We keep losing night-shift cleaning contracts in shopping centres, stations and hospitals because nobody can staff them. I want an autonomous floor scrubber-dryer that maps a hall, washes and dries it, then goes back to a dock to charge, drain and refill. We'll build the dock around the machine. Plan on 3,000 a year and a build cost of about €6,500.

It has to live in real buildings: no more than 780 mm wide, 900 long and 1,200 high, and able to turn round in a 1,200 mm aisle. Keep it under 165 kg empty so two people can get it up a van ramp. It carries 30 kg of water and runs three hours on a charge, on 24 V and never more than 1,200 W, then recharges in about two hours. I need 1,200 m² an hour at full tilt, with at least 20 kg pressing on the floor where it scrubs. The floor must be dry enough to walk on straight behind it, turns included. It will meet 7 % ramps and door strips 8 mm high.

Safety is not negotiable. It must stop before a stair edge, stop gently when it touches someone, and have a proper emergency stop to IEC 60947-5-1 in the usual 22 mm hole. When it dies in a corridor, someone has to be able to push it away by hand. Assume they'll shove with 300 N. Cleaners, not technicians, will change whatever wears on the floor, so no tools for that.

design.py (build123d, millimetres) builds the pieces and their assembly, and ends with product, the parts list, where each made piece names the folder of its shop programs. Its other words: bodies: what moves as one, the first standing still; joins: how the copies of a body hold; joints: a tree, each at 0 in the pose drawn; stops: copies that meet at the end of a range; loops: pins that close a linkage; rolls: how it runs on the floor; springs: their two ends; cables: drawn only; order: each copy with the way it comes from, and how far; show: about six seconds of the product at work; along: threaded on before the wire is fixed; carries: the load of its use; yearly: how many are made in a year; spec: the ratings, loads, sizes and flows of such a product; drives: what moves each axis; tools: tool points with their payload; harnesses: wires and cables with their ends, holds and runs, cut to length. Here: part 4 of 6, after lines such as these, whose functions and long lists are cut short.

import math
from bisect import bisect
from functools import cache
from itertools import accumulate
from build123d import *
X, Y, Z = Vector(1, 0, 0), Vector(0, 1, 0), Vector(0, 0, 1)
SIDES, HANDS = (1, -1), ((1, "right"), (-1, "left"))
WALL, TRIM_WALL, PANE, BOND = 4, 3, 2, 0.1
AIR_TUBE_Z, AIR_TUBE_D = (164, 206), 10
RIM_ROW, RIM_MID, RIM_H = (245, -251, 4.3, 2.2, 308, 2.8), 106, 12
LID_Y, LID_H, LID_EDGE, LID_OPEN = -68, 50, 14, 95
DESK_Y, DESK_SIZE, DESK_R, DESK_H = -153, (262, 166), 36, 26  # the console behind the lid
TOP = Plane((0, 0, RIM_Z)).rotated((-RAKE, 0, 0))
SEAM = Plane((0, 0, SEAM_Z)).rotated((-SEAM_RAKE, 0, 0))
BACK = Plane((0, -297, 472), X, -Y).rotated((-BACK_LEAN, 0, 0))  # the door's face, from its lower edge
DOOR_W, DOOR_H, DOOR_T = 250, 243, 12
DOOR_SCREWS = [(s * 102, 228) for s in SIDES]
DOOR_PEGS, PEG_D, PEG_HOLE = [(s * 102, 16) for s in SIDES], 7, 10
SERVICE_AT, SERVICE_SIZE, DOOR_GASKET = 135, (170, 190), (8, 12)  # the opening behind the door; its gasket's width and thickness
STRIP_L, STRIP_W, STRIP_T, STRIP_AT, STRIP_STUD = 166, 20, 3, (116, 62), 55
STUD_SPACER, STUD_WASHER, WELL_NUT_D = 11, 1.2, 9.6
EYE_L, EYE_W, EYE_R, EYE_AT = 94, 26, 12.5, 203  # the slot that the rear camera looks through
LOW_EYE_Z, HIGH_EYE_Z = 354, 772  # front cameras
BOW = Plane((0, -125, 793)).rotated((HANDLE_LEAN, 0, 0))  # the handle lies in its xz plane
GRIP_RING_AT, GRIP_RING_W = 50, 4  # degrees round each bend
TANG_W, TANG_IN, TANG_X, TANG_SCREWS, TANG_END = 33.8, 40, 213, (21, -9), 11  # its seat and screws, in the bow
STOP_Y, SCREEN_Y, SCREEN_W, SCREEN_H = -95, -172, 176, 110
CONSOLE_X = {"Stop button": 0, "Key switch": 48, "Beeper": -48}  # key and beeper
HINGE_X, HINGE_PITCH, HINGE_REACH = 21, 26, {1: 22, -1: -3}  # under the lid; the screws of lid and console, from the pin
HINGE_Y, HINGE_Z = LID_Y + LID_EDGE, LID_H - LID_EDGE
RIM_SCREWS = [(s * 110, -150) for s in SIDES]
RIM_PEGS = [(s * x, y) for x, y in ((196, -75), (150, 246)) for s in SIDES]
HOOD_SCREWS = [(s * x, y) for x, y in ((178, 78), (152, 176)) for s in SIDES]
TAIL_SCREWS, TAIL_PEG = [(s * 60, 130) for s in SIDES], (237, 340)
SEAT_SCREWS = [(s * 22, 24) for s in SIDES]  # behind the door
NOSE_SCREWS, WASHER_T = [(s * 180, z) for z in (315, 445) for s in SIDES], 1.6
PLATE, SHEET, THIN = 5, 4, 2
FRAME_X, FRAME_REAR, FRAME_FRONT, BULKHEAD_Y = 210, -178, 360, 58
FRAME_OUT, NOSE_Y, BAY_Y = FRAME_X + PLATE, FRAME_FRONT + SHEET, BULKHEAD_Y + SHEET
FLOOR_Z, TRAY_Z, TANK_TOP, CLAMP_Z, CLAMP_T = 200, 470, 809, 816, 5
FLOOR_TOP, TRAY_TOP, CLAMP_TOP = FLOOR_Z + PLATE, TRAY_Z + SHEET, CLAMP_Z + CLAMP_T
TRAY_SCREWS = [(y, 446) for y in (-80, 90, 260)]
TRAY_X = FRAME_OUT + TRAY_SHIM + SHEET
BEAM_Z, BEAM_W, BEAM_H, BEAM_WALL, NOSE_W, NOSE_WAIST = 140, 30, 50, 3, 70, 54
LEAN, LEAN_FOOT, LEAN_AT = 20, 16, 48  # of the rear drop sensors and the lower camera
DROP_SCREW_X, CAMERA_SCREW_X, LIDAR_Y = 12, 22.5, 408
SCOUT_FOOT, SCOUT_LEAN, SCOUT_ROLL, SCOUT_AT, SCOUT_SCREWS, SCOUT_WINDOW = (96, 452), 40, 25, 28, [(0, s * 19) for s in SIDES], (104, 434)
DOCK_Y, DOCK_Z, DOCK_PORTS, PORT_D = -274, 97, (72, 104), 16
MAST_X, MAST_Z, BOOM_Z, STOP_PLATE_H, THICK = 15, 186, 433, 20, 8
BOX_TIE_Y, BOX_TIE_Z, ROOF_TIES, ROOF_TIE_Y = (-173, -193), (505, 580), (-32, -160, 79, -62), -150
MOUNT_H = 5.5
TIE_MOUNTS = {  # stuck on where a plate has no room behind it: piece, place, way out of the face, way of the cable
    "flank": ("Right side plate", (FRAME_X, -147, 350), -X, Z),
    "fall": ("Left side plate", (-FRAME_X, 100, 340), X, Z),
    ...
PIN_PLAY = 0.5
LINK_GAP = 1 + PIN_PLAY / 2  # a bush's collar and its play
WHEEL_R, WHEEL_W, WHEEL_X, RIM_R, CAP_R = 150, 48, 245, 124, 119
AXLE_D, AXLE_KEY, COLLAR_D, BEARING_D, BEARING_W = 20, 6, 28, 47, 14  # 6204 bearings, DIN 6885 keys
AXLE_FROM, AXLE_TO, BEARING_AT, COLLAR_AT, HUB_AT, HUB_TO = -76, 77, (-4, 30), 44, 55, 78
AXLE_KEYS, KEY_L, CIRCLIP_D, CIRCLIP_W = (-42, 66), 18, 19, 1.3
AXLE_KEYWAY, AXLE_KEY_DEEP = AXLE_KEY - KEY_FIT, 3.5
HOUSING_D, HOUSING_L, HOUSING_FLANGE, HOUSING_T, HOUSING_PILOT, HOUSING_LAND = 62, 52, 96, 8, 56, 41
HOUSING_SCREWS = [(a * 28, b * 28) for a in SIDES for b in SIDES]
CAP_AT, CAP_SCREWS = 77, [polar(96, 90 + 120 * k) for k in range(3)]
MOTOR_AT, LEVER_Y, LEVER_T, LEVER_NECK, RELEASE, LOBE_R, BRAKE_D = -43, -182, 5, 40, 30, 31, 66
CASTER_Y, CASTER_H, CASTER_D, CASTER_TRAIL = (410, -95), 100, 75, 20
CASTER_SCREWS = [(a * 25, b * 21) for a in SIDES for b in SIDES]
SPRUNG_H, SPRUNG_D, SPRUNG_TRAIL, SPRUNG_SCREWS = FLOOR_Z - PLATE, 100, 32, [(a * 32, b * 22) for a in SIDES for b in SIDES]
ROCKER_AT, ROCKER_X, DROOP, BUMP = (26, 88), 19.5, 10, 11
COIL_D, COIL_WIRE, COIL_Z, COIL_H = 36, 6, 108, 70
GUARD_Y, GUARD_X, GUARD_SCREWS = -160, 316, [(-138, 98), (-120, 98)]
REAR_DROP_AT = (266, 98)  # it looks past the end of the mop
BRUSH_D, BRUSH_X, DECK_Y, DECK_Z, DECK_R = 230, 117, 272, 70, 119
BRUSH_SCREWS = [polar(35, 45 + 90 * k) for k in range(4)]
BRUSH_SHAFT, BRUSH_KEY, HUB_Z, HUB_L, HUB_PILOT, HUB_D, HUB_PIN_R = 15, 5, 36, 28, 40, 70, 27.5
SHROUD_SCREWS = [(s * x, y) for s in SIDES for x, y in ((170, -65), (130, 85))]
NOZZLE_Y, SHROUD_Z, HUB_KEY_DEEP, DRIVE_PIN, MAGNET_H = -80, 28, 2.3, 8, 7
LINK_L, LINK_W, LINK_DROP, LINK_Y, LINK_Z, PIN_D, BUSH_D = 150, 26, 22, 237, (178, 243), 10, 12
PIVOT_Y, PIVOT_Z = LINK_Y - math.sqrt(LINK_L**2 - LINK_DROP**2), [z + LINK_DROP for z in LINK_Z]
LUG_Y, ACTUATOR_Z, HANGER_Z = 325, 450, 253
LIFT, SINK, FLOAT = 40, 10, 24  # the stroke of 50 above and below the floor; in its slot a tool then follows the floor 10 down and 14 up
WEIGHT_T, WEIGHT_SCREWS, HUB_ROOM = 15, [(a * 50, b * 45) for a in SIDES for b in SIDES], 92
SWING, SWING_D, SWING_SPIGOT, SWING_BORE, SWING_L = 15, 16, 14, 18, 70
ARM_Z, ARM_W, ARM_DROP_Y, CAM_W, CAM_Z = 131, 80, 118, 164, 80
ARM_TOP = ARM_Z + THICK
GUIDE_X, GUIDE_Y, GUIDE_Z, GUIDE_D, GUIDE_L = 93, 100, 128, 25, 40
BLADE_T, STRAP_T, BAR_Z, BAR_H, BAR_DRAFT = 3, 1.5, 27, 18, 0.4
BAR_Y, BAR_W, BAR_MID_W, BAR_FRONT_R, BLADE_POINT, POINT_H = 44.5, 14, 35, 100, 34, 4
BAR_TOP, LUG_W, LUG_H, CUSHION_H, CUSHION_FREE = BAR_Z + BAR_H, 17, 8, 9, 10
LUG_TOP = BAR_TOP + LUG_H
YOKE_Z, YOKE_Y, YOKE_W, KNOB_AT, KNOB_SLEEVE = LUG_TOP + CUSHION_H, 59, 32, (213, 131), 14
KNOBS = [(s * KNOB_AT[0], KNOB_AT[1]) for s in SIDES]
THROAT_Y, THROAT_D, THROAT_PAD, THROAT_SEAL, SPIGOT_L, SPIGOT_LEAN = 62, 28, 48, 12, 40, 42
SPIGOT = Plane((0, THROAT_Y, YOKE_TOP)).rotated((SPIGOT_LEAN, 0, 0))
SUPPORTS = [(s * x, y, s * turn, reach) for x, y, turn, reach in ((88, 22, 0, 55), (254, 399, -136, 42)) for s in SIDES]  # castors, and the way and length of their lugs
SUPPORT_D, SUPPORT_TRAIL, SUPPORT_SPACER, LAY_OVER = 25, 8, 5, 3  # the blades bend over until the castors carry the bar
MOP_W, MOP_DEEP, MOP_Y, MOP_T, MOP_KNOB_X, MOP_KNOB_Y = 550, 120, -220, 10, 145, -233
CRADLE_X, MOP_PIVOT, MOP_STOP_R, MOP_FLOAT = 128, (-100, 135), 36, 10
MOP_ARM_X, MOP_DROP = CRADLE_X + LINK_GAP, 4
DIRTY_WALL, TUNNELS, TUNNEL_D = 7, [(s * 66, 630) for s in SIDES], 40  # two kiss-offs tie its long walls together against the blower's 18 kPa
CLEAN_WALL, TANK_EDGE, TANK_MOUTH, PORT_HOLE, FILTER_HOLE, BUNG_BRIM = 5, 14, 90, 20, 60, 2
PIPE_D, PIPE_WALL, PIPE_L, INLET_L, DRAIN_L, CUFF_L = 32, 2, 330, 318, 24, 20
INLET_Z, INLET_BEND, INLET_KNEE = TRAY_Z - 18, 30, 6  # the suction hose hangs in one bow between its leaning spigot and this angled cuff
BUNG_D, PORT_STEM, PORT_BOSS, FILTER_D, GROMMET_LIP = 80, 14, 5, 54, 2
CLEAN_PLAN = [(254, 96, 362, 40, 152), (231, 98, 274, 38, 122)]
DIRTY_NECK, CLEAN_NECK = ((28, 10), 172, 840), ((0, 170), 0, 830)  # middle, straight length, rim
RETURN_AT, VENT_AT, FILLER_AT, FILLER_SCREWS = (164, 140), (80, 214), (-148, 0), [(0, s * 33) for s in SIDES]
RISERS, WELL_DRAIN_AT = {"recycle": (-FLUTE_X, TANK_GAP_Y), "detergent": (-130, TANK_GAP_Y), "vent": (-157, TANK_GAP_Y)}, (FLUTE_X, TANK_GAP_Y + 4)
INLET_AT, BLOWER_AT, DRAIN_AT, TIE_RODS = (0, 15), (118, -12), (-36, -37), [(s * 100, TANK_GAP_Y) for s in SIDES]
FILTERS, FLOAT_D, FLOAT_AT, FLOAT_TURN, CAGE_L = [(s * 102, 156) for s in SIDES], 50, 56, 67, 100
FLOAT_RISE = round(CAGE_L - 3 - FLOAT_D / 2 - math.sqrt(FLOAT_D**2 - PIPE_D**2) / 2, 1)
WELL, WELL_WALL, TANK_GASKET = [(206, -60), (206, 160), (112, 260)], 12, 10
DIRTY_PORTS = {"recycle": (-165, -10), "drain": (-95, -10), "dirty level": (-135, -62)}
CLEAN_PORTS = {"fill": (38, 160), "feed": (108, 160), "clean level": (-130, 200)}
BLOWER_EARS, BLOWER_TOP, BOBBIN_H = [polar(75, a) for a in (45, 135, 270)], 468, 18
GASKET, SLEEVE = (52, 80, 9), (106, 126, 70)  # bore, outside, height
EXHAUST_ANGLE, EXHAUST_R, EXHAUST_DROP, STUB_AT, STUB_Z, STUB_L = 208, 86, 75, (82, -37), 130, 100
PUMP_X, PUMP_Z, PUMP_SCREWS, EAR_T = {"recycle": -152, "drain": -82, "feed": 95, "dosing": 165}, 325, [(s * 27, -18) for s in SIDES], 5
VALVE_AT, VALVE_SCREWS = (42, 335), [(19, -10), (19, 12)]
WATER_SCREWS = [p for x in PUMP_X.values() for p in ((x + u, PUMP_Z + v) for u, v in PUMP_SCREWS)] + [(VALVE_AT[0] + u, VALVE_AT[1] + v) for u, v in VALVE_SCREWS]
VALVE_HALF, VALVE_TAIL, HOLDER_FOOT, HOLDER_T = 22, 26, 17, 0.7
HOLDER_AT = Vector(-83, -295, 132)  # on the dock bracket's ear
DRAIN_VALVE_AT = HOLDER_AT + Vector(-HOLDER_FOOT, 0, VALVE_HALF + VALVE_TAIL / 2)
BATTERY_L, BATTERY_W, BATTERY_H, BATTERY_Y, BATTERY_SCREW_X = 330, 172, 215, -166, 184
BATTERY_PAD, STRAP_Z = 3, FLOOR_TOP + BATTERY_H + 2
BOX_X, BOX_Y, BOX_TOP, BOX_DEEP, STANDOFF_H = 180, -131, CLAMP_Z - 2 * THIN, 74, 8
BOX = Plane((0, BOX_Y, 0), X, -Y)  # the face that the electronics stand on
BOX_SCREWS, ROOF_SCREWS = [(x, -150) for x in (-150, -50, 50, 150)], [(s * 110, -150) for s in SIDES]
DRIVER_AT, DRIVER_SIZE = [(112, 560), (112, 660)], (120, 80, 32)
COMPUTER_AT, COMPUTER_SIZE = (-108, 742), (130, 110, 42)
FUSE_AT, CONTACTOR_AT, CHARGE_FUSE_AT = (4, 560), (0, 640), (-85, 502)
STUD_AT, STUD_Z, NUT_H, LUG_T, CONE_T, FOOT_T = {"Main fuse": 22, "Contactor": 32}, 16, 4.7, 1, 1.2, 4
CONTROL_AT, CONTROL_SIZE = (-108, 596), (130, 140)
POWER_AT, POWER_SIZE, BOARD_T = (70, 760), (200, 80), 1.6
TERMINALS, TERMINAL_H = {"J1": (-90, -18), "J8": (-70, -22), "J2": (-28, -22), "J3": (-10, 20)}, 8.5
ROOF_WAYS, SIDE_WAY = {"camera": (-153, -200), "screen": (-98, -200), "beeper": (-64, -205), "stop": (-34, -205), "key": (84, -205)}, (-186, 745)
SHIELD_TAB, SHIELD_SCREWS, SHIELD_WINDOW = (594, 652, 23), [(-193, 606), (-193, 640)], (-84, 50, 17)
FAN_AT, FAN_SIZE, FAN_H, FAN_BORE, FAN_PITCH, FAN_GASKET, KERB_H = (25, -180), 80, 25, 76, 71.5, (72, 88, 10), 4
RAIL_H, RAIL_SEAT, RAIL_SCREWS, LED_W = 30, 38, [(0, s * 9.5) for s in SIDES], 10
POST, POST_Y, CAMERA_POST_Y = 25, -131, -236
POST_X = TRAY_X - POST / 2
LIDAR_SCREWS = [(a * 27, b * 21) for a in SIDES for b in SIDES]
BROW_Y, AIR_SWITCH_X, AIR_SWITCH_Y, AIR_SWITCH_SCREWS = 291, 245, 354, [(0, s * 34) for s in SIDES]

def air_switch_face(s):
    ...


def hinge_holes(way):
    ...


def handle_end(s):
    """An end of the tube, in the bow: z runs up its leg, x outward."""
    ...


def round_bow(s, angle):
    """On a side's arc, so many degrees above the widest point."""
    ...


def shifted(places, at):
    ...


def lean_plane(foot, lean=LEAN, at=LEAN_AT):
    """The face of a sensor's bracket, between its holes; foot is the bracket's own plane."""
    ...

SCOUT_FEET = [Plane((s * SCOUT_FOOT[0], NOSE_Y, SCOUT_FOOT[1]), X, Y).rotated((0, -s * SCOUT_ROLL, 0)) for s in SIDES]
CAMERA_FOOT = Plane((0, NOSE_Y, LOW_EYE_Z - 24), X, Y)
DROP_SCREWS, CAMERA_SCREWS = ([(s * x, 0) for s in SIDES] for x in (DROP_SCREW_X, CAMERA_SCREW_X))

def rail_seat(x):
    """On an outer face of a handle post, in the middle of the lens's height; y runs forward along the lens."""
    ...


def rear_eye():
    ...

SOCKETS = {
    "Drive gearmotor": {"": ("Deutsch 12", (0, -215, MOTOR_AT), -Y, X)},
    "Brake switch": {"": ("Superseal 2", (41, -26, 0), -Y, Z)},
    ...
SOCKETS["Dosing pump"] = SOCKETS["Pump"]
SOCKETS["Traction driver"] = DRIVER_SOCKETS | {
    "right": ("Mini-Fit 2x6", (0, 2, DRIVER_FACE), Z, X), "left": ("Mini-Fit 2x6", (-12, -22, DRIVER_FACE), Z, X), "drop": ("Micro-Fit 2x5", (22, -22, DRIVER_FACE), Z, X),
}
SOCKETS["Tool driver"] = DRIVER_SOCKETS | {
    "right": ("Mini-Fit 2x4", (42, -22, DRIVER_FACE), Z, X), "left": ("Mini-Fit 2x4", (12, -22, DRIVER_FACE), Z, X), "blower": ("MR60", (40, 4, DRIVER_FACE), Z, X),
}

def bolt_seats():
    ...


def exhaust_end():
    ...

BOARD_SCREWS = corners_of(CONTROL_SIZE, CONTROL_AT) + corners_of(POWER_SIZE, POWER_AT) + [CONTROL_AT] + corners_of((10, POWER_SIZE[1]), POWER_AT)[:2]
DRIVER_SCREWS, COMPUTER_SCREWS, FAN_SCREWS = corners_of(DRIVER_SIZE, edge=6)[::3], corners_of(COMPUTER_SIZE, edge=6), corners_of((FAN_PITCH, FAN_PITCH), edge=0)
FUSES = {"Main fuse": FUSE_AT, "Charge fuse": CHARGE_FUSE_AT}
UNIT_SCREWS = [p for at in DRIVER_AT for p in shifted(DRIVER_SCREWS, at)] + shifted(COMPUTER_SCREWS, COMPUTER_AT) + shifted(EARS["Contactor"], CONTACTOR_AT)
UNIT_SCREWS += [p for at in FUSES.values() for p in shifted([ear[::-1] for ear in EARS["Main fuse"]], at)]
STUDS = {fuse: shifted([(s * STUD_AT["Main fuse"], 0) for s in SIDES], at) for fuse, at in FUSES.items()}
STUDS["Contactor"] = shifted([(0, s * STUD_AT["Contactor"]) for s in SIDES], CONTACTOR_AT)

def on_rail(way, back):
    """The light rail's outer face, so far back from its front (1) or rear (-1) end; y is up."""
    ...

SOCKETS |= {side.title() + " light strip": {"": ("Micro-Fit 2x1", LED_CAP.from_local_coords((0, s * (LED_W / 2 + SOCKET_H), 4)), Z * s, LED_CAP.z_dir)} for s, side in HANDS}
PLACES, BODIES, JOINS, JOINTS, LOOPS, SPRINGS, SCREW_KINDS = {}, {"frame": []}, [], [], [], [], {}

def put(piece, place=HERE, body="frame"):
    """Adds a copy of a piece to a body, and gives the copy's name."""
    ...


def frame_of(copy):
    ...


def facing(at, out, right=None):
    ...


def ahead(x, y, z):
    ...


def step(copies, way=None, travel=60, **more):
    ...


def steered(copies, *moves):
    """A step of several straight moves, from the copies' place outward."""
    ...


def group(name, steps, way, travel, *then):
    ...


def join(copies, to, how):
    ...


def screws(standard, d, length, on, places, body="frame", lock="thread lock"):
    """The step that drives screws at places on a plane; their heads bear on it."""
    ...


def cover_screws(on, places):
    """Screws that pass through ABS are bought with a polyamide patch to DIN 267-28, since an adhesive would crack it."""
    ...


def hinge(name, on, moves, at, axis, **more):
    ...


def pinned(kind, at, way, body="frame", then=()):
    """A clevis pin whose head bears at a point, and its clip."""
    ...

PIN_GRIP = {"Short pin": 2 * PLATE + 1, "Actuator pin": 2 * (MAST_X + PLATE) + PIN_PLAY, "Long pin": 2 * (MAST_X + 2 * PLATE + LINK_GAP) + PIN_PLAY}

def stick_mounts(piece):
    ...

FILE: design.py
def fit_frame():
    """MIG fillet welds, in a jig."""
    floor, right, left, bulkhead, front = (put(p) for p in ("Floor plate", "Right side plate", "Left side plate", "Bulkhead", "Front wall"))
    masts = [put("Mast plate", Pos(x, 0, 0)) for x in (MAST_X, -MAST_X - PLATE)]
    for plate in (floor, bulkhead, front):
        join([right, left], plate, "weld")
    for plate in (bulkhead, front):
        join(masts, plate, "weld")
    hoop = join(join(put("Canister hoop"), left, "weld"), bulkhead, "weld")
    cradle, nose = join(put("Tail cradle"), floor, "weld"), put("Nose bracket")
    beam = join(join(put("Nose beam", facing((0, NOSE_Y + BEAM_W / 2, BEAM_Z + BEAM_H / 2), X, Y)), front, "weld"), nose, "weld")
    web = join(join(put("Nose web"), nose, "weld"), beam, "weld")
    brackets = join([put("Sensor bracket", CAMERA_FOOT.location), *(put("Floor sensor bracket", foot.location) for foot in SCOUT_FEET)], front, "weld")
    dock, stub = join([put("Dock bracket"), put("Exhaust stub", Pos(*STUB_AT, STUB_Z))], floor, "weld")
    join(masts, bridge := put("Guide bridge"), "weld")
    reach = BATTERY_W / 2 + 1
    stops = [put("Stop plate", Pos(s * 58, BATTERY_Y + reach + PLATE / 2, FLOOR_TOP) * Rot(0, 0, 90)) for s in SIDES]
    stops += [put("Stop plate", facing((s * 58, BATTERY_Y - reach, FLOOR_TOP + PLATE / 2), -Y, Z)) for s in SIDES]  # lying, so the battery lifts out over them
    return [
        step(floor), step(join(stops, floor, "weld"), Z), step([cradle, stub], -Z), step(dock, -Y), step(join(bulkhead, floor, "weld"), Y), step(masts, Y), step(bridge, -Z),
        step(front, Y), step(beam, Y), step(nose, -Y, 90), step([web, *brackets], Y, 80), step(right, X), step(left, -X), step(hoop, Z, 260),
        *stick_mounts("Right side plate"), *stick_mounts("Left side plate"),
    ]


def fit_mop():
    bracket = put("Mop bracket", body="mop")
    bushes = [join(put("Link bush", facing((s * (MOP_ARM_X - 1), *MOP_PIVOT), X * s), "mop"), bracket, "press") for s in SIDES]
    steps = group("mop bracket", [step(bracket), *(step(b, X * -s, 12) for b, s in zip(bushes, SIDES))], -Z, 120)
    for s in SIDES:
        steps += pinned("Short pin", (s * (CRADLE_X - PLATE), *MOP_PIVOT), X * -s)
        stop = facing((s * CRADLE_X, MOP_PIVOT[0], MOP_PIVOT[1] + MOP_STOP_R), X * s)
        steps.append(screws("ISO4762", 5, 8, stop, [(0, 0)]))
    hinge("mop float", "frame", "mop", (0, *MOP_PIVOT), -X, range=[0, MOP_FLOAT], holds_by="load")  # over a dip it also drops by MOP_DROP
    return steps

def fit_mop_pad():
    plate, pad = (put(p, Pos(0, MOP_Y, 0), "mop") for p in ("Mop plate", "Mop pad"))
    knobs = [put("Mop knob", Pos(s * MOP_KNOB_X, MOP_KNOB_Y, MOP_T + PLATE + SHEET), "mop") for s in SIDES]
    # The pad's cloth pockets are pulled over the plate's ends
    return [*group("mop", [step(plate), step(pad, in_place="opened")], -Z, 30), steered(knobs, Z * 38, -Y * 120)]


def fit_drive(s, side):
    axle, wheel, out = facing((s * FRAME_OUT, 0, WHEEL_R), X * s, Z * -s), side + " wheel", X * s
    along = lambda z, x=0: axle * Pos(x, 0, z)
    eye = facing((s * REAR_DROP_AT[0], GUARD_Y - THICK, REAR_DROP_AT[1]), -Y, X) * Rot(0, 0, s * LEAN)
    guard, sensor = put(side.title() + " wheel guard"), put("Drop sensor", eye)
    sensor_screws = screws("ISO7380", 3, 12, eye * Pos(0, 0, -THICK) * Rot(180, 0, 0), DROP_SCREWS)
    brake = (s * (FRAME_OUT + MOTOR_AT), LEVER_Y - 0.1, WHEEL_R)
    steps = group(side + " guard", [step(guard), step(sensor, -Y), sensor_screws], out, 100)
    steps.append(screws("ISO4762", 5, 14, facing((s * (FRAME_OUT + THICK), 0, 0), out, Y * s), [(s * y, z) for y, z in GUARD_SCREWS]))
    housing, shaft = put("Bearing housing", axle), put("Wheel shaft", axle, wheel)
    # The outer rings have a transition fit and the inner ones are tight
    rings = [[join(put("Bearing outer ring", along(z)), housing, "press"), join(put("Bearing inner ring", along(z), wheel), shaft, "press")] for z in BEARING_AT]
    seal = join(put("Shaft seal", along(HOUSING_L - 7)), housing, "press")
    circlip = join(put("Circlip", along(BEARING_AT[0] - CIRCLIP_W - 0.05), wheel), shaft, "snap")
    keys = join([put("Axle key", along(z, AXLE_D / 2 - AXLE_KEY_DEEP), wheel) for z in AXLE_KEYS], shaft, "press")
    # The outer bearing is pressed onto the bare shaft, against its collar; the inner one follows under a sleeve that bears on both its rings, with the shaft's end on the anvil
    unit = [step(housing), *group(side + " shaft", [step(shaft), step(rings[1], -out, 125)], out, 140), step(rings[0], -out, 90)]
    # The seal goes over the lead-in of its track before the keys are fitted
    unit += [step(circlip, Z * s, 30), step(seal, out), step(keys, Z * -s, 10)]
    motor, lever = put("Drive gearmotor", axle), put("Brake lever", Pos(brake), side + " brake lever")
    steps.append(step([motor, put("Drive output", axle, wheel), lever, put("Brake switch", Pos(brake) * Rot(0, 90 - 90 * s, 0))], -Z, 120))
    hinge(side + " brake release", "frame", side + " brake lever", brake, Y * -s, range=[0, RELEASE], holds_by=[motor, lever])
    steps += group(side + " bearing unit", unit, out, 100)
    steps.append(screws("ISO4762", 6, 25, along(HOUSING_T), HOUSING_SCREWS))
    hinge(wheel, "frame", wheel, (s * (WHEEL_X + WHEEL_W / 2), 0, WHEEL_R), -X)
    return steps


def fit_wheel(s, side):
    axle, wheel, out = facing((s * FRAME_OUT, 0, WHEEL_R), X * s, Z * -s), side + " wheel", X * s
    return [
        step([put("Wheel rim", axle, wheel), put("Tyre", axle, wheel)], out, 70),
        step(put("Axle washer", axle * Pos(0, 0, HUB_TO), wheel), out), screws("ISO7380", 8, 20, axle * Pos(0, 0, HUB_TO + 3), [(0, 0)], wheel),
        step(put("Hub cap", axle * Pos(0, 0, CAP_AT), wheel), out), screws("ISO7380", 5, 12, axle * Pos(0, 0, CAP_AT + TRIM_WALL), CAP_SCREWS, wheel),
    ]


def fit_front_caster():
    y, name = CASTER_Y[0], "front caster"
    top, hub = Pos(0, y, CASTER_H), (0, y - CASTER_TRAIL, CASTER_D / 2)
    hinge(name + " swivel", "frame", name, (0, y, CASTER_H - 13), Z)
    hinge(name + " wheel", name, name + " wheel", hub, -X)
    unit = [put("Caster plate", top), put("Caster fork", top, name), put("Caster wheel", facing(hub, X), name + " wheel")]
    nuts = [steered(put("Lock nut", top * Pos(*at, PLATE)), Z * 12, X * 2 * at[0]) for at in CASTER_SCREWS]
    return [step(unit, -Z), screws("ISO4762", 6, 16, facing((0, y, CASTER_H - 3), -Z), CASTER_SCREWS), *nuts]


def fit_rear_caster():
    y, fork, rocker, wheel = CASTER_Y[1], "rear caster", "caster rocker", "rear caster wheel"
    axis, hub, seats = Pos(0, y, 0), (0, y - SPRUNG_TRAIL, SPRUNG_D / 2), [(0, y, COIL_Z), (0, y, COIL_Z + COIL_H)]
    unit = [put("Sprung caster " + part, axis, on) for part, on in (("plate", "frame"), ("fork", fork), ("rocker", rocker))]
    unit += [put("Sprung caster wheel", facing(hub, X), wheel), spring := put("Caster spring", Pos(seats[0]), fork)]
    hinge(fork + " swivel", "frame", fork, (0, y, SPRUNG_H - 13), Z)
    hinge("rear suspension", fork, rocker, (0, y + ROCKER_AT[0], ROCKER_AT[1]), -X, range=[-DROOP, BUMP], holds_by="load")  # it droops only where the floor falls away
    hinge(wheel, rocker, wheel, hub, -X)
    SPRINGS.append({"copy": spring, "from": [rocker, seats[0]], "to": [fork, seats[1]]})
    return [step(unit, -Z), screws("ISO4762", 6, 10, facing((0, y, SPRUNG_H - SHEET), -Z, X), SPRUNG_SCREWS)]


def fit_actuator(name, y):
    top = (0, y, ACTUATOR_Z)
    unit = [put("Actuator case", Pos(top), name + " actuator"), put("Actuator rod", Pos(top), name + " rod")]
    hinge(name + " actuator pivot", "frame", name + " actuator", top, X)
    JOINTS.append({"name": name + " lift", "type": "slide", "on": name + " actuator", "moves": name + " rod", "at": (0, y, ACTUATOR_Z - 120), "axis": (0, 0, 1), "range": [-SINK, LIFT]})
    return [step(unit, -Z, 80), *pinned("Actuator pin", (MAST_X + PLATE, y, ACTUATOR_Z), X)]


def hang(name, y, carried):
    """Pins an actuator's rod into the slots of what it lifts."""
    LOOPS.append({"between": [name + " rod", carried], "at": (0, y, HANGER_Z), "axis": (1, 0, 0)})
    return pinned("Actuator pin", (MAST_X + PLATE + PIN_PLAY, y, HANGER_Z), X, name + " rod", [Z * 260])


def fit_links(name, carried, x, flange_sides, comes_from):
    """Four links, each with two bushes whose collars lie toward what they bear on."""
    steps, slope = [], -math.degrees(math.asin(LINK_DROP / LINK_L))
    for k, (s, level) in enumerate((s, level) for s in SIDES for level in (1, 0)):
        own, ends = f"{name} link {k + 1}", [(s * x, PIVOT_Y, PIVOT_Z[level]), (s * x, LINK_Y, LINK_Z[level])]
        link = put("Lift link", Pos(ends[0]) * Rot(slope, 0, 0), own)
        aside = [step(link)]
        for end, side in zip(ends, flange_sides):
            bush = put("Link bush", facing(Vector(end) + X * s * side * (PLATE / 2 + 1), X * -s * side), own)
            aside.append(step(join(bush, link, "press"), X * s * side, 10))
        steps += group(own, aside, X * s * comes_from, 22, Y * 70, -Z * 200)
        hinge(own, "frame", own, ends[0], X)
        if k == 0:
            hinge(carried + " level", own, carried, ends[1], X)
        else:
            LOOPS.append({"between": [own, carried], "at": ends[1], "axis": (1, 0, 0)})
    return steps


def fit_squeegee_lift():
    carrier, top = "squeegee carrier", ARM_TOP
    swing = put("Swing block", Pos(0, DECK_Y, top + 1.1), carrier)
    cheeks = join([put("Swing cheek", Pos(s * (MAST_X + PLATE / 2), 0, 0), carrier) for s in SIDES], swing, "weld")
    bushes = join([put("Swing bush", facing((0, DECK_Y, z), way), carrier) for z, way in ((top + 0.1, Z), (top + SWING_L + 2.1, -Z))], swing, "press")
    arm = put("Squeegee arm", body="squeegee")
    pin = join(put("Swing pin", Pos(0, DECK_Y, ARM_Z), "squeegee"), arm, "weld")
    clip = join(put("Swing clip", facing((0, DECK_Y, top + SWING_L + 2.02 + PIN_PLAY), Z, -Y), "squeegee"), pin, "snap")
    yoke = join(put("Squeegee yoke", body="squeegee"), arm, "weld")
    spigot = join(put("Hose spigot", SPIGOT.location, "squeegee"), yoke, "weld")
    cuff = join(put("Hose cuff", SPIGOT.offset(SPIGOT_L - CUFF_L).location, "squeegee"), spigot, "press")
    seal = join(put("Throat seal", Pos(0, THROAT_Y, YOKE_Z - THROAT_SEAL), "squeegee"), yoke, "glue")
    aside = [step(swing), step(cheeks[0], X), step(cheeks[1], -X), step(bushes[0], -Z), step(bushes[1], Z)]
    aside += [*group("squeegee arm", [step(arm), step(pin, Z), step(yoke, -Z), step(spigot, Z), step(cuff, SPIGOT.z_dir), step(seal, -Z)], -Z, 90), step(clip, Y, 30)]
    guides = [(s * GUIDE_X, GUIDE_Z) for s in SIDES]
    steps = [step([put("Swing guide", ahead(x, GUIDE_Y, z)) for x, z in guides], Y, 20), screws("ISO4762", 8, 50, ahead(0, GUIDE_Y + GUIDE_L, 0), guides)]
    steps += fit_actuator("squeegee", DECK_Y) + fit_actuator("deck", LUG_Y)
    steps += group(carrier, aside, -Z, 140) + hang("squeegee", DECK_Y, carrier) + fit_links("squeegee", carrier, MAST_X + 1.5 * PLATE + LINK_GAP, (-1, -1), 1)
    for pivot, end in zip(PIVOT_Z, LINK_Z):
        steps += pinned("Long pin", (PIN_GRIP["Long pin"] / 2 + 0.25, PIVOT_Y, pivot), X, then=[Y * 90, X * 16, -Z * 250])
        steps += pinned("Long pin", (PIN_GRIP["Long pin"] / 2 + 0.25, LINK_Y, end), X, carrier)
    hinge("squeegee swing", carrier, "squeegee", (0, DECK_Y, top + SWING_L / 2), Z, range=[-SWING, SWING], holds_by="load")
    return steps


def fit_squeegee():
    bar = put("Squeegee bar", body="squeegee")
    inserts = join([put("Threaded insert", Pos(x, y, LUG_TOP), "squeegee") for x, y, *_ in KNOBS + SUPPORTS], bar, "press")
    aside = [step(bar), *(step(insert, Z, 12) for insert in inserts)]
    aside += [step(put(name + piece, body="squeegee"), -Z, 60) for name in ("Rear", "Front") for piece in (" blade", " blade strap")]
    for seat in bolt_seats():  # six knurled nuts free both blades, without a tool
        head, nut = (seat.offset(level).location for level in (-BAR_W - BLADE_T - STRAP_T, BLADE_T + STRAP_T))
        aside += [step(put("Blade bolt", head * Rot(180, 0, 0), "squeegee"), -seat.z_dir, 32), step(put("Blade nut", nut, "squeegee"), seat.z_dir, 10)]
    for k, (x, y, *_) in enumerate(SUPPORTS, 1):  # the spacers on their stems set the blades' lay-over and the bar's pitch
        foot, name = Vector(x, y, LAY_OVER), f"support {k}"
        hub = foot + Vector(0, -SUPPORT_TRAIL, SUPPORT_D / 2)
        unit = [put("Support stem", Pos(foot), "squeegee"), put("Support fork", Pos(foot), name), put("Support wheel", facing(hub, X), name + " wheel")]
        spacer = put("Support spacer", Pos(x, y, BAR_TOP - SUPPORT_SPACER), "squeegee")
        aside += [*group(name, [step(unit), step(spacer, Z, 30)], -Z, 60), step(put("Support nut", Pos(x, y, LUG_TOP), "squeegee"), Z, 20)]
        hinge(name + " swivel", "squeegee", name, foot + Z * 30, Z)
        hinge(name + " wheel", name, name + " wheel", hub, -X)
    # The bar floats in pitch and roll on the two cushions and the throat's seal
    seats = [Pos(x, y, LUG_TOP) for x, y in KNOBS]
    aside += [step(join([put("Knob cushion", seat, "squeegee") for seat in seats], bar, "glue"), Z), step([put("Knob sleeve", seat, "squeegee") for seat in seats], Z)]
    knobs = [steered(put("Squeegee knob", seat * Pos(0, 0, CUSHION_H + THICK), "squeegee"), Z * 32, Y * 45, X * s * 150) for s, seat in zip(SIDES, seats)]
    return group("squeegee", aside, -Z, 60) + knobs


def fit_deck():
    centre, cheek_x = Pos(0, DECK_Y, 0), FRAME_X - 1.5 * PLATE - 2 * LINK_GAP
    plate, under = put("Deck plate", centre, "deck"), facing((0, DECK_Y, DECK_Z), -Z, -X)
    uprights = [put(piece, Pos(s * x, DECK_Y, 0), "deck") for piece, x in (("Deck cheek", cheek_x), ("Deck lug", MAST_X + PLATE / 2)) for s in SIDES]
    aside = [step(plate), step(join(uprights, plate, "weld"), Z), step(put("Pressure plate", centre, "deck"), -Z)]
    aside += [screws("ISO4762", 6, 16, centre * Pos(0, 0, DECK_Z + PLATE), WEIGHT_SCREWS, "deck"), step(put("Brush shroud", centre, "deck"), -Z)]
    aside.append(screws("ISO7380", 5, 12, under * Pos(0, 0, WEIGHT_T + TRIM_WALL), SHROUD_SCREWS, "deck"))
    for s, side in HANDS:
        axis, brush = Pos(s * BRUSH_X, DECK_Y, 0), side + " brush"
        spindle, hub = put("Brush spindle", axis, brush), put("Brush hub", axis * Pos(0, 0, HUB_Z), brush)
        dowels = join([put("Drive pin", axis * Pos(0, k * HUB_PIN_R, HUB_Z), brush) for k in SIDES], hub, "press")
        aside += [
            step(put("Water nozzle", axis * Pos(0, NOZZLE_Y, DECK_Z + PLATE), "deck"), Z, 20),
            step([put("Brush gearmotor", axis * Pos(0, 0, DECK_Z + PLATE), "deck"), spindle], Z),
            screws("ISO4762", 6, 16, under, shifted(BRUSH_SCREWS, (-s * BRUSH_X, 0)), "deck"),
            step(join(put("Brush key", axis * Pos(BRUSH_SHAFT / 2 - 3, 0, HUB_Z + HUB_L / 2), brush), spindle, "press"), X, 6),
            *group(side + " hub", [step(hub), step(dowels, -Z)], -Z, 40),
            step(put("Brush magnet", axis * Pos(0, 0, HUB_Z - MAGNET_H), brush), -Z),
            screws("ISO4762", 6, 16, facing((s * BRUSH_X, DECK_Y, HUB_Z - MAGNET_H), -Z), [(0, 0)], brush),
        ]
    steps = fit_links("deck", "deck", FRAME_X - PLATE / 2 - LINK_GAP, (1, -1), -1)
    for s in SIDES:
        steps += [one for z in PIVOT_Z for one in pinned("Short pin", (s * FRAME_OUT, PIVOT_Y, z), X * s)]
    steps += group("deck", aside, -Z, 200) + hang("deck", LUG_Y, "deck")
    for s, side in HANDS:
        steps += [one for z in LINK_Z for one in pinned("Short pin", (s * (FRAME_X - 1), LINK_Y, z), X * s, "deck")]
        hinge(side + " brush", "deck", side + " brush", (s * BRUSH_X, DECK_Y, DECK_Z + 20), Z * s)
    return steps


def fit_brushes():
    steps = []
    for k, (s, side) in enumerate(HANDS):
        axis, brush = Pos(s * BRUSH_X, DECK_Y, 0), side + " brush"
        keeper = join(put("Brush keeper", axis * Pos(0, 0, HUB_Z - MAGNET_H - 2), brush), f"Brush magnet-{k + 1}", "magnet")
        steps.append(step([put("Disc brush", axis, brush), keeper], -Z, 40))
    return steps


def fit_lower_bay():
    face = facing(lean_plane(CAMERA_FOOT).origin, lean_plane(CAMERA_FOOT).z_dir, -X)
    eyes = [step(put("Depth camera", face), Y), screws("ISO7380", 3, 10, face * Pos(0, 0, -SHEET) * Rot(180, 0, 0), CAMERA_SCREWS)]
    for s, foot in zip(SIDES, SCOUT_FEET):
        face = lean_plane(foot, SCOUT_LEAN, SCOUT_AT)
        eyes += [step(put("Floor sensor", face.location * Rot(0, 0, 90 - 90 * s)), face.z_dir, 30), screws("ISO7380", 4, 8, face.offset(FOOT_T), SCOUT_SCREWS)]
    pumps = [put("Dosing pump" if use == "dosing" else "Pump", ahead(x, BAY_Y, PUMP_Z)) for use, x in PUMP_X.items()] + [put("Solenoid valve", ahead(VALVE_AT[0], BAY_Y, VALVE_AT[1]))]
    return [
        step(put("Lidar", Pos(0, LIDAR_Y, FLOOR_TOP)), Y),
        *(screws("ISO4762", 5, 10, Pos(0, LIDAR_Y, FLOOR_TOP + 4), side, lock="nylon patch") for side in (LIDAR_SCREWS[:2], LIDAR_SCREWS[2:])),
        step(join(put("Port grommet", facing((-MAST_X - PLATE, BAY_Y + 20, VALVE_AT[1]), X)), "Mast plate-2", "press"), -X, 20),
        step(pumps, Y, 30),
        screws("ISO4762", 5, 10, ahead(0, BAY_Y + EAR_T, 0), [(-x, z) for x, z in WATER_SCREWS]),  # from the front, where the side plates' windows let a hand in
        *eyes,
    ]


def fit_dock():
    face = Plane((0, DOCK_Y - SHEET, DOCK_Z), X, -Y).location
    return [step([put("Dock port", face * Pos(x, 0)) for x in DOCK_PORTS], -Y, 40), step([put("Dock port nut", face * Pos(x, 0, -SHEET - 4)) for x in DOCK_PORTS], Y, 30)]


def fit_battery():
    strap = put("Battery strap")
    pad = join(put("Battery pad", Pos(0, BATTERY_Y, STRAP_Z - BATTERY_PAD)), strap, "glue")
    return [
        step(join(put("Detergent canister"), "Floor plate-1", "rests"), Z, 280),
        step(put("Battery", Pos(0, BATTERY_Y, FLOOR_TOP)), Z, 280),
        *group("battery strap", [step(strap), step(pad, -Z, 230)], Z, 280),
        screws("ISO4762", 5, 8, Pos(0, BATTERY_Y, FLOOR_TOP + THIN), [(s * BATTERY_SCREW_X, 0) for s in SIDES]),
    ]


def fit_drain_valve():
    """It hangs spout down behind the mop, where a hand reaches it under the skirt."""
    holder, hanging = put("Hose holder", facing(HOLDER_AT - X * HOLDER_FOOT, Z, -Y)), facing(DRAIN_VALVE_AT, -Z, -Y)
    valve, lever = join(put("Drain valve", hanging), holder, "clamp"), put("Drain lever", hanging, "drain lever")
    hinge("drain", "frame", "drain lever", DRAIN_VALVE_AT + Y * 20, -Y, range=[0, 90], holds_by=[valve, lever])
    return [step(holder, -X), screws("ISO7380", 4, 6, facing(HOLDER_AT - X * HOLDER_T, -X), [(0, 0)]), step([valve, lever], -X)]


def fit_electronics():
    box, face, fan = put("Electronics box"), BOX.location, Pos(*FAN_AT, CLAMP_Z)
    on_box = lambda piece, at, z=0: put(piece, face * Pos(*at, z))
    pressed = lambda piece, places, out, way: step(join([put(piece, facing(at, out)) for at in places], box, "press"), way, 12)
    raised = STANDOFF_H - THIN
    steps = [
        step(box), pressed("Clinch nut", [(x, y, TRAY_TOP + THIN) for x, y in BOX_SCREWS], Z, Z), pressed("Clinch nut", [(x, y, CLAMP_Z - THIN) for x, y in ROOF_SCREWS], -Z, -Z),
        pressed("Small clinch nut", [(x, y, CLAMP_Z - THIN) for x, y in shifted(FAN_SCREWS, FAN_AT)], -Z, -Z),
        pressed("Small clinch nut", [(x, BOX_Y + THIN, z) for x, z in UNIT_SCREWS], Y, Y),
        *(pressed("Small clinch nut", [(s * BOX_X, y, z) for y, z in SHIELD_SCREWS], X * -s, X * -s) for s in SIDES),
        step(join([on_box("Standoff", at, -THIN) for at in BOARD_SCREWS], box, "press"), Y, 12),
        pressed("Cable grommet", [(x, y, CLAMP_Z) for x, y in ROOF_WAYS.values()], -Z, Z),
        *(pressed("Cable grommet", [(s * (BOX_X + THIN), *SIDE_WAY)], X * -s, X * s) for s in SIDES),
    ]
    units = [("Traction driver", DRIVER_AT[0]), ("Tool driver", DRIVER_AT[1]), ("Navigation computer", COMPUTER_AT), ("Contactor", CONTACTOR_AT)]
    power = on_box("Power board", POWER_AT, raised)
    terminals = join([on_box("Power terminal", at, raised + BOARD_T) for at in shifted(TERMINALS.values(), POWER_AT)], power, "solder")
    return steps + [
        step([*(on_box(*unit) for unit in units), *(put(fuse, face * Pos(*at) * Rot(0, 0, 90)) for fuse, at in FUSES.items())], -Y, 130),
        screws("ISO7380", 4, 8, BOX.offset(FOOT_T), UNIT_SCREWS),
        step(on_box("Control board", CONTROL_AT, raised), -Y, 130), *group("power board", [step(power), step(terminals, -Y, 10)], -Y, 130),
        screws("ISO7380", 3, 6, BOX.offset(raised + BOARD_T), BOARD_SCREWS),
        step(put("Cooling fan", fan), Z), screws("ISO7380", 4, 30, fan * Pos(0, 0, FAN_H), FAN_SCREWS),
        step(join(put("Fan gasket", fan * Pos(0, 0, FAN_H)), "Cooling fan-1", "glue"), Z),
    ]


TERMINAL_FACE = BOX.offset(STANDOFF_H - THIN + BOARD_T + TERMINAL_H)


def close_electronics():
    """Each ring lug is clamped under a conical spring washer; then the cover goes on."""
    studs, posts = [BOX.location * Pos(*at, STUD_Z + LUG_T) for places in STUDS.values() for at in places], shifted(TERMINALS.values(), POWER_AT)
    steps = []
    for piece, z in (("Spring washer", 0), ("Contact nut", CONE_T)):
        copies = [put(piece, at * Pos(0, 0, z)) for at in studs]
        steps += [step(copies[2:4], -Y, 140), steered(copies[:2] + copies[4:], -Y * 70, X * 60, -Y * 80)]
    steps += [step([put("Spring washer", TERMINAL_FACE.location * Pos(*at, LUG_T)) for at in posts], -Y, 120), screws("ISO7380", 5, 8, TERMINAL_FACE.offset(LUG_T + CONE_T), posts)]
    steps.append(steered(put("Electronics cover"), -Y * 27, Z * 15, -Y * 70))
    for s in SIDES:
        tab, places = facing((s * (BOX_X + 2 * THIN), 0, 0), X * s, Y * s), [(s * y, z) for y, z in SHIELD_SCREWS]
        steps += [step([put("Cover washer", tab * Pos(*at)) for at in places], X * s, 10), screws("ISO7380", 4, 8, tab * Pos(0, 0, WASHER_T), places)]
    return steps


def fit_light(s, side):
    seat = rail_seat(s * TRAY_X).location * Rot(0, 90 - 90 * s, 0)
    rail = put("Light rail", seat)
    strip, pad = join([put(side.title() + " light strip", seat), put("Rail pad", seat * on_rail(1, 95).location * Pos(0, 0, -THIN))], rail, "glue")
    steps = group(side + " light", [step(rail), step(strip, X * s, 20), step(pad, X * -s, 20)], X * s, 60)
    return steps + [screws("TAPPING", 4.2, 13, seat * Plane.YZ.offset(THIN).location, RAIL_SCREWS)]


def sealed(fittings, seal, tank, places, travel, level=TANK_TOP):
    """A rubber seal goes into each hole in a tank's top, then a fitting into each seal."""
    seals = join([put(seal, facing((*at, level), -Z, X)) for at in places], tank, "press")
    return [step(seals, Z), step([join(fitting, ring, "press") for fitting, ring in zip(fittings, seals)], Z, travel)]


def spin_welded(tank, places, out):
    return step(join([put("Tank boss", facing((*at, TANK_TOP if out.Z > 0 else TRAY_TOP), out)) for at in places], tank, "weld"), out, 20)


def cuffed(pipe, end, out):
    """A hose's cuff, pushed over the end of a pipe."""
    return [step(join(put("Hose cuff", facing(Vector(end) - out * CUFF_L, out)), pipe, "press"), out, 25)]


DRAIN_END = Vector(*DRAIN_AT, TRAY_TOP + DIRTY_WALL - DRAIN_L)


def fit_dirty_tank(tank):
    """The three pipes are fusion-welded into its floor; elbow, bag and float come out through the neck."""
    feet = Vector(*INLET_AT, INLET_Z), Vector(*BLOWER_AT, TRAY_Z + 1), DRAIN_END
    pipes = join([put(pipe, Pos(foot)) for pipe, foot in zip(("Inlet pipe", "Standpipe", "Drain stub"), feet)], tank, "weld")
    bend, head = feet[0] + Z * INLET_L, Pos(feet[1] + Z * PIPE_L) * Rot(0, 0, FLOAT_TURN)
    elbow = join(put("Inlet elbow", Pos(bend)), pipes[0], "press")
    bag = join(put("Inlet bag", facing(bend + Vector(-21, 0, 19), -X)), elbow, "press")
    cage, ball = join(put("Float cage", head), pipes[1], "press"), head * Pos(0, FLOAT_AT, FLOAT_D / 2 + 3 - CAGE_L)
    JOINTS.append({"name": "float", "type": "slide", "on": "frame", "moves": "float", "at": tuple(ball.position), "axis": (0, 0, 1), "range": [0, FLOAT_RISE], "holds_by": "load"})
    return [
        step(tank), spin_welded(tank, DIRTY_PORTS.values(), -Z), step(pipes, -Z, PIPE_L + 10), step(join(put("Angled cuff", Pos(feet[0])), pipes[0], "press"), -Z, 25),
        *group("inlet", [step(elbow), step(bag, -X, 20)], Z, 110),
        *group("float valve", [step([cage, put("Float ball", ball, "float")]), step(join(put("Hose clip", head * Pos(0, 0, -17)), cage, "clamp"), -Z, 100)], Z, 150),
    ]


def fit_well(clamp):
    """Nuts under the clamp set its height."""
    camera = [step(put("Depth camera", ahead(0, BROW_Y + CLAMP_T, HIGH_EYE_Z)), Y), screws("ISO7380", 3, 10, Plane((0, BROW_Y, HIGH_EYE_Z), X, -Y), CAMERA_SCREWS)]
    drain = [step(put("Well drain", Pos(*WELL_DRAIN_AT, CLAMP_TOP)), Z), step(put("Dock port nut", Pos(*WELL_DRAIN_AT, CLAMP_Z - 4)), -Z)]
    grommets = step(join([put("Tube grommet", facing((*at, CLAMP_TOP), -Z)) for at in RISERS.values()], clamp, "press"), Z)
    gasket, collar = join([put("Tank gasket", Pos(0, 0, CLAMP_Z - TANK_GASKET)), put("Well collar")], clamp, "glue")
    nuts = lambda z, way: [put("Tie rod nut", facing((x, y, z), way, X)) for x, y in TIE_RODS]
    return [
        step([put("Tie rod", Pos(x, y, TRAY_Z + 363)) for x, y in TIE_RODS], Z, 380), step(nuts(TRAY_Z, -Z), -Z, 20), step(nuts(CLAMP_Z, -Z), Z, 30),
        *group("tank clamp", [step(clamp), *camera, *stick_mounts("Tank clamp"), *drain, grommets, step(gasket, -Z, 80), step(collar, Z)], Z, 90),
        step(nuts(CLAMP_TOP, Z), Z, 20), screws("ISO4762", 6, 12, Pos(0, 0, CLAMP_TOP), ROOF_SCREWS),
    ]


def fit_tank_tray():
    """Tanks, blower and electronics go onto the tray on a bench."""
    tray, dirty, clean, clamp = (put(p) for p in ("Tank tray", "Dirty water tank", "Clean water tank", "Tank clamp"))
    posts = join([put("Handle post", Pos(s * POST_X, 0, 0)) for s in SIDES], tray, "weld")
    lugs = [put("Handle lug", Pos(s * (TANG_X - THICK / 2), 0, 0)) for s in SIDES]
    aside = [step(tray), step(posts + [join(put("Camera post"), tray, "weld")], Z), *(step(join(lug, post, "weld"), Z) for lug, post in zip(lugs, posts))]
    for s, post in zip(SIDES, posts):
        gusset = put("Post gusset", Pos(s * (TRAY_X + PLATE / 2), 0, 0))
        half, _, front, _, corner = CLEAN_PLAN[0]
        stop = put("Stop plate", Pos(s * (half - corner), front - corner, TRAY_TOP) * Rot(0, 0, 90 - 35 * s) * Pos(corner + 2 + PLATE / 2, 0, 0))
        aside += [step(join(join(gusset, post, "weld"), tray, "weld"), X * s), step(join(stop, tray, "weld"), Z)]
    aside += stick_mounts("Tank tray") + [
        step(put("Depth camera", facing((0, CAMERA_POST_Y - SHEET, rear_eye()), -Y, -X)), -Y),
        screws("ISO7380", 3, 10, ahead(0, CAMERA_POST_Y, rear_eye()), CAMERA_SCREWS),
        *group("electronics", fit_electronics(), Z, 360), screws("ISO4762", 6, 10, facing((0, 0, TRAY_Z), -Z, -X), BOX_SCREWS),
    ]
    aside += group("dirty tank", fit_dirty_tank(dirty), Z, 90, Y * 20, Z * 310)
    elbow = join(put("Drain elbow", Pos(DRAIN_END)), "Drain stub-1", "press")
    aside += group("drain elbow", [step(elbow), step(join(put("Hose clip", Pos(DRAIN_END + Z * 3)), elbow, "clamp"), Z, 20)], -Z, 40)
    aside += group("clean tank", [step(clean), spin_welded(clean, CLEAN_PORTS.values(), -Z), spin_welded(clean, [RETURN_AT], Z)], Z, 400) + fit_well(clamp)
    for ports, turn in ((DIRTY_PORTS, 0), (CLEAN_PORTS, 180)):
        aside.append(step([put("Level sensor", Pos(*at, TRAY_TOP)) if "level" in use else put("Tank elbow", Pos(*at, TRAY_TOP) * Rot(0, 0, turn)) for use, at in ports.items()], -Z, 310))
    for tank, bung, seal, (at, _, rim) in ((dirty, "Tank lid", "Lid seal", DIRTY_NECK), (clean, "Tank cap", "Mouth seal", CLEAN_NECK)):
        aside += sealed([put(bung, Pos(*at, rim + GROMMET_LIP - BUNG_BRIM))], seal, tank, [at], 60, rim)
    aside += sealed([put("Filter cartridge", Pos(*at, TANK_TOP)) for at in FILTERS], "Filter seal", clean, FILTERS, 220)
    aside.append(step(put("Tank elbow", facing((*RETURN_AT, TANK_TOP), -Z, X)), Z))
    aside.append(step(join([put("Tube grommet", Pos(*at, TRAY_Z)) for at in RISERS.values()] + [put("Hose grommet", Pos(*WELL_DRAIN_AT, TRAY_Z))], tray, "press"), -Z))
    aside += sealed([put("Tank breather", Pos(*VENT_AT, TANK_TOP))], "Port grommet", clean, [VENT_AT], 30)
    filler = Pos(*FILLER_AT, CLAMP_TOP)
    aside += [step(put("Detergent filler", filler), Z), screws("ISO7380", 5, 8, filler * Pos(0, 0, 3.3), FILLER_SCREWS)]
    ears, blower = shifted(BLOWER_EARS, BLOWER_AT), put("Blower", Pos(*BLOWER_AT, BLOWER_TOP))
    gasket, sleeve = join([put("Blower gasket", Pos(*BLOWER_AT, BLOWER_TOP)), put("Sound sleeve", Pos(*BLOWER_AT, BLOWER_TOP - 62 - SLEEVE[2]))], blower, "glue")
    aside += [step([put("Blower mount", Pos(x, y, TRAY_Z) * Rot(180, 0, 0)) for x, y in ears], -Z), *group("blower", [step(blower), step(gasket, Z), step(sleeve, -Z, 100), *cuffed(blower, exhaust_end(), -Z)], -Z, 60)]
    aside.append(screws("ISO4762", 5, 10, facing((0, 0, TRAY_Z - BOBBIN_H - 4), -Z, -X), [(-x, y) for x, y in ears]))
    bolts = [step([put("Tray shim", facing((s * FRAME_OUT, y, z), X * s, Z)) for s in SIDES for y, z in TRAY_SCREWS], -Z, 40)]
    bolts += [screws("ISO4762", 5, 12, facing((s * TRAY_X, 0, 0), X * s, Y * s), [(s * y, z) for y, z in TRAY_SCREWS]) for s in SIDES]
    return group("tank tray", aside, Z, 200) + bolts + close_electronics() + fit_light(*HANDS[0]) + fit_light(*HANDS[1])

def fit_covers():
    tail, front, hood, console = put("Tail cover"), put("Front cover"), put("Hood"), put("Console", TOP.location)
    back, top = BACK.location, TOP.location
    nuts = join([put("Well nut", back * Pos(u, v, -DOOR_T)) for u, v in DOOR_SCREWS], tail, "press")  # their screws swell them behind the wall
    lenses = join([put("Right tail lens"), put("Left tail lens")], tail, "glue")
    seats = [back * Pos(u, v, -DOOR_T - WALL) for u, v in DOOR_PEGS]
    grips = join([put("Peg grommet", seat) for seat in seats], tail, "press")
    steps = [step([join(put("Port grommet", ahead(s * TAIL_PEG[0], FRAME_REAR, TAIL_PEG[1])), side.title() + " side plate-1", "press") for s, side in HANDS], -Y)]
    # The tail cover comes off by itself, for battery and fuses: the door, then four screws from behind
    steps += group("tail", [step(tail), step(lenses, SEAM.z_dir), step(nuts, BACK.z_dir, 30), step(grips, -BACK.z_dir, 20)], -Y, 560)
    for seat, places in ((Plane((0, DOCK_Y - SHEET - TRIM_WALL, 0), X, -Y), TAIL_SCREWS), (BACK.offset(-DOOR_T), SEAT_SCREWS)):
        steps += [step([put("Cover washer", seat.location * Pos(*at)) for at in places], seat.z_dir, 70), cover_screws(seat.offset(WASHER_T), places)]
    switches = [put("Air switch", air_switch_face(s).location) for s in SIDES]
    tubes = [join(put(level + " air tube", Pos(0, 0, z) * Rot(0, turn, 0)), switch, "press") for level, z in zip(("Lower", "Upper"), AIR_TUBE_Z) for turn, switch in zip((0, 180), switches)]
    aside = [step(front), step(switches, -Y, 160), *(screws("TAPPING", 4.2, 13, air_switch_face(s).location * Pos(0, 0, -3) * Rot(0, 180, 0), AIR_SWITCH_SCREWS) for s in SIDES)]
    steps += group("front", [*aside, step(join(tubes, front, "glue"), Y, 80), step(join([put("Front bumper"), put("Face window")], front, "glue"), Y, 300)], Y, 340)
    steps.append(step([put("Cover washer", ahead(x, NOSE_Y + TRIM_WALL, z)) for x, z in NOSE_SCREWS], Y, 90))
    steps.append(cover_screws(ahead(0, NOSE_Y + TRIM_WALL + WASHER_T, 0), NOSE_SCREWS))
    controls = [put(piece, top * Pos(x, STOP_Y, DESK_H)) for piece, x in CONSOLE_X.items()]
    panel = [step(console), step([join(put("Touch screen", top * Pos(0, SCREEN_Y, DESK_H)), console, "glue"), *controls], TOP.z_dir)]
    panel.append(step([put("Panel nut", top * Pos(x, STOP_Y, DESK_H - TRIM_WALL - 6)) for x in CONSOLE_X.values()], -TOP.z_dir))
    under, lid = lambda z: top * Pos(0, 0, z) * Rot(0, 180, 0), [step(put("Lid", top, "lid"))]
    for knuckle in (top * Pos(s * HINGE_X, HINGE_Y, HINGE_Z) for s in SIDES):
        lid.append(step([put("Hinge base", knuckle), put("Hinge leaf", knuckle, "lid")], -TOP.z_dir))
    panel += group("lid", [*lid, screws("TAPPING", 4.2, 13, under(HINGE_Z - 5), hinge_holes(1), "lid")], TOP.z_dir, 60)
    panel.append(cover_screws(under(RIM_H - TRIM_WALL), hinge_holes(-1)))
    seal = join(put("Seam seal"), hood, "glue")
    aside = [step(hood), step(join(put("Brow window"), hood, "glue"), Y), step(seal, -Z, 20), step(join(put("Seat seal"), seal, "glue"), -Z, 20)]
    # The hood's screws are dropped into their wells on the bench, and driven home through the console with the lid open
    aside += [step([put("Cover washer", Pos(x, y, CLAMP_TOP + WALL)) for x, y in HOOD_SCREWS], Z, 70), cover_screws(Pos(0, 0, CLAMP_TOP + WALL + WASHER_T), HOOD_SCREWS)]
    aside += group("console", panel, TOP.z_dir, 60)
    aside.append(screws("TAPPING", 4.2, 13, under(-WALL), RIM_SCREWS + RIM_PEGS))
    steps += group("hood", aside, Z, 360)
    handle, ends = put("Handle", BOW.location), [BOW.location * handle_end(s) for s in SIDES]
    tangs = [step(join(put("Handle tang", end), handle, "weld"), -Plane(end).z_dir) for end in ends]
    rings = join([put("Grip ring", BOW.location * round_bow(s, GRIP_RING_AT) * Pos(0, 0, -GRIP_RING_W / 2)) for s in SIDES], handle, "press")
    steps += group("handle", [step(handle), *tangs, step(rings, in_place="threaded")], BOW.z_dir, 180)
    steps += [screws("ISO7380", 8, 16, BOW.location * Rot(0, 0, turn) * Plane.YZ.offset(TANG_X + THICK).location, [(0, z) for z in TANG_SCREWS]) for turn in (0, 180)]
    steps.append(step(join([put(side + " handle socket", end) for side, end in zip(("Right", "Left"), ends)], handle, "press"), in_place="threaded"))
    hinge("lid", "frame", "lid", TOP.from_local_coords((0, HINGE_Y, HINGE_Z)), X, range=[0, LID_OPEN], holds_by=["Hinge base-1", "Hinge leaf-1"])
    door = put("Docking door", back)
    aside = [step(door), step(join(put("Rear window", back * Pos(0, EYE_AT, -PANE - 2)), door, "glue"), BACK.z_dir)]
    aside.append(step(join(put("Door gasket", back * Pos(0, SERVICE_AT, -TRIM_WALL - DOOR_GASKET[1])), door, "glue"), -BACK.z_dir, 30))
    for v in STRIP_AT:
        strip = put("Contact strip", back * Pos(0, v, 0))
        studs = join([put("Contact stud", back * Pos(s * STRIP_STUD, v, -0.8)) for s in SIDES], strip, "solder")  # silver solder, by torch
        aside += group(strip, [step(strip), step(studs, -BACK.z_dir, 28)], BACK.z_dir, 30)
    # Strip, spacer, washer, lug and nut are clamped metal on metal, on the bench; the washers only overlap the door
    for piece, depth, lug in (("Stud spacer", 0, 0), ("Stud washer", TRIM_WALL, 0), ("Strip nut", TRIM_WALL + STUD_WASHER, LUG_T)):
        aside.append(step([put(piece, back * Pos(s * STRIP_STUD, v, -depth - lug * (s > 0)) * Rot(180, 0, 0)) for v in STRIP_AT for s in SIDES], -BACK.z_dir, 20))
    return steps + group("door", aside, BACK.z_dir, 45) + [screws("ISO7380", 5, 30, BACK, DOOR_SCREWS)]


ORDER = fit_frame() + fit_rear_caster() + fit_dock() + fit_mop() + fit_drive(*HANDS[0]) + fit_drive(*HANDS[1])
ORDER += fit_front_caster() + fit_lower_bay() + fit_squeegee_lift() + fit_deck()
ORDER += fit_wheel(*HANDS[0]) + fit_wheel(*HANDS[1])
ORDER += fit_battery() + fit_drain_valve() + fit_tank_tray() + fit_brushes() + fit_squeegee() + fit_mop_pad() + fit_covers()


# ================================================================ wiring
WATER_OUTPUTS = ("RECYCLE", "DRAIN", "VALVE", "FEED", "DOSING")
CONTROL_PINS = {
    "J1": ["+24V", "LOGIC", "GND", "GND"],
    "J2": ["CAN_H", "CAN_L", "GND"] * 2,
    "J3": ["SQUEEGEE_A", "SQUEEGEE_B", "GND", "DECK_A", "DECK_B", "SQUEEGEE_POT", "+3V3", "GND", "+3V3", "DECK_POT"],
    "J4": [*WATER_OUTPUTS, "DIRTY_LEVEL", "CLEAN_LEVEL", "SOAP_LEVEL", *["+24V"] * 5, *["GND"] * 3],
    "J5": ["BUMPER1", "BUMPER2", "BUMPER3", "BUMPER4", "DROP1", "DROP2", *["+24V_AUX"] * 3, *["GND"] * 5],
    "J6": ["+24V_AUX", "COIL"],
    "J7": ["+24V_AUX", "LIGHT"] * 2,
    "J9": ["+24V_AUX", "BEEPER", "+24V_AUX", "GND"],
}
CONTROL, POWER, BOX_COPY, COMPUTER = "Control board-1", "Power board-1", "Electronics box-1", "Navigation computer-1"
RIGHT_PLATE, LEFT_PLATE = "Right side plate-1", "Left side plate-1"
UP, DOWN = (0, 0, 1), (0, 0, -1)  # ways out of angled plugs
PHASES = (("U", "yellow"), ("V", "green"), ("W", "blue"))
HALLS = (("5V", "red"), ("0V", "black"), ("HALL_U", "white"), ("HALL_V", "grey"), ("HALL_W", "violet"))


def plug(copy, socket="", **more):
    kind, mouth, out, row = SOCKETS[copy.rsplit("-", 1)[0]][socket]
    face = Plane(frame_of(copy).location * facing(mouth, out, row))
    return {"on": copy, "by": kind, "at": tuple(face.origin), "out": tuple(face.z_dir), "row": tuple(face.x_dir), **more}


def on_board(copy, reference, **more):
    return {"board": copy, "ref": reference, **more}


def ring(copy, at, out, stud=-Y):
    return {"on": copy, "by": "ring M5", "at": tuple(at), "out": tuple(out), "row": tuple(stud)}


def on_stud(unit, end, out):
    return ring(unit + "-1", BOX.from_local_coords((*STUDS[unit][SIDES.index(end)], STUD_Z)), out)


def terminal(reference):
    return ring(f"Power terminal-{list(TERMINALS).index(reference) + 1}", TERMINAL_FACE.from_local_coords(shifted([TERMINALS[reference]], POWER_AT)[0]), -Z)


def tie(copy, at, along):
    return {"tie": copy, "at": at, "along": tuple(along)}


def bay_tie(s, row, level, r):
    """On the inside of a side of the electronics box; r is the bundle's radius."""
    return tie(BOX_COPY, (s * (BOX_X - r), BOX_TIE_Y[row], BOX_TIE_Z[level]), Z)


def mounted(r, *names):
    """Ties on stuck-on mounts."""
    return {name: tie(f"Tie mount-{k}", tuple(Vector(at) + out * (MOUNT_H + r)), along) for k, (name, (_, at, out, along)) in enumerate(TIE_MOUNTS.items(), 1) if name in names}
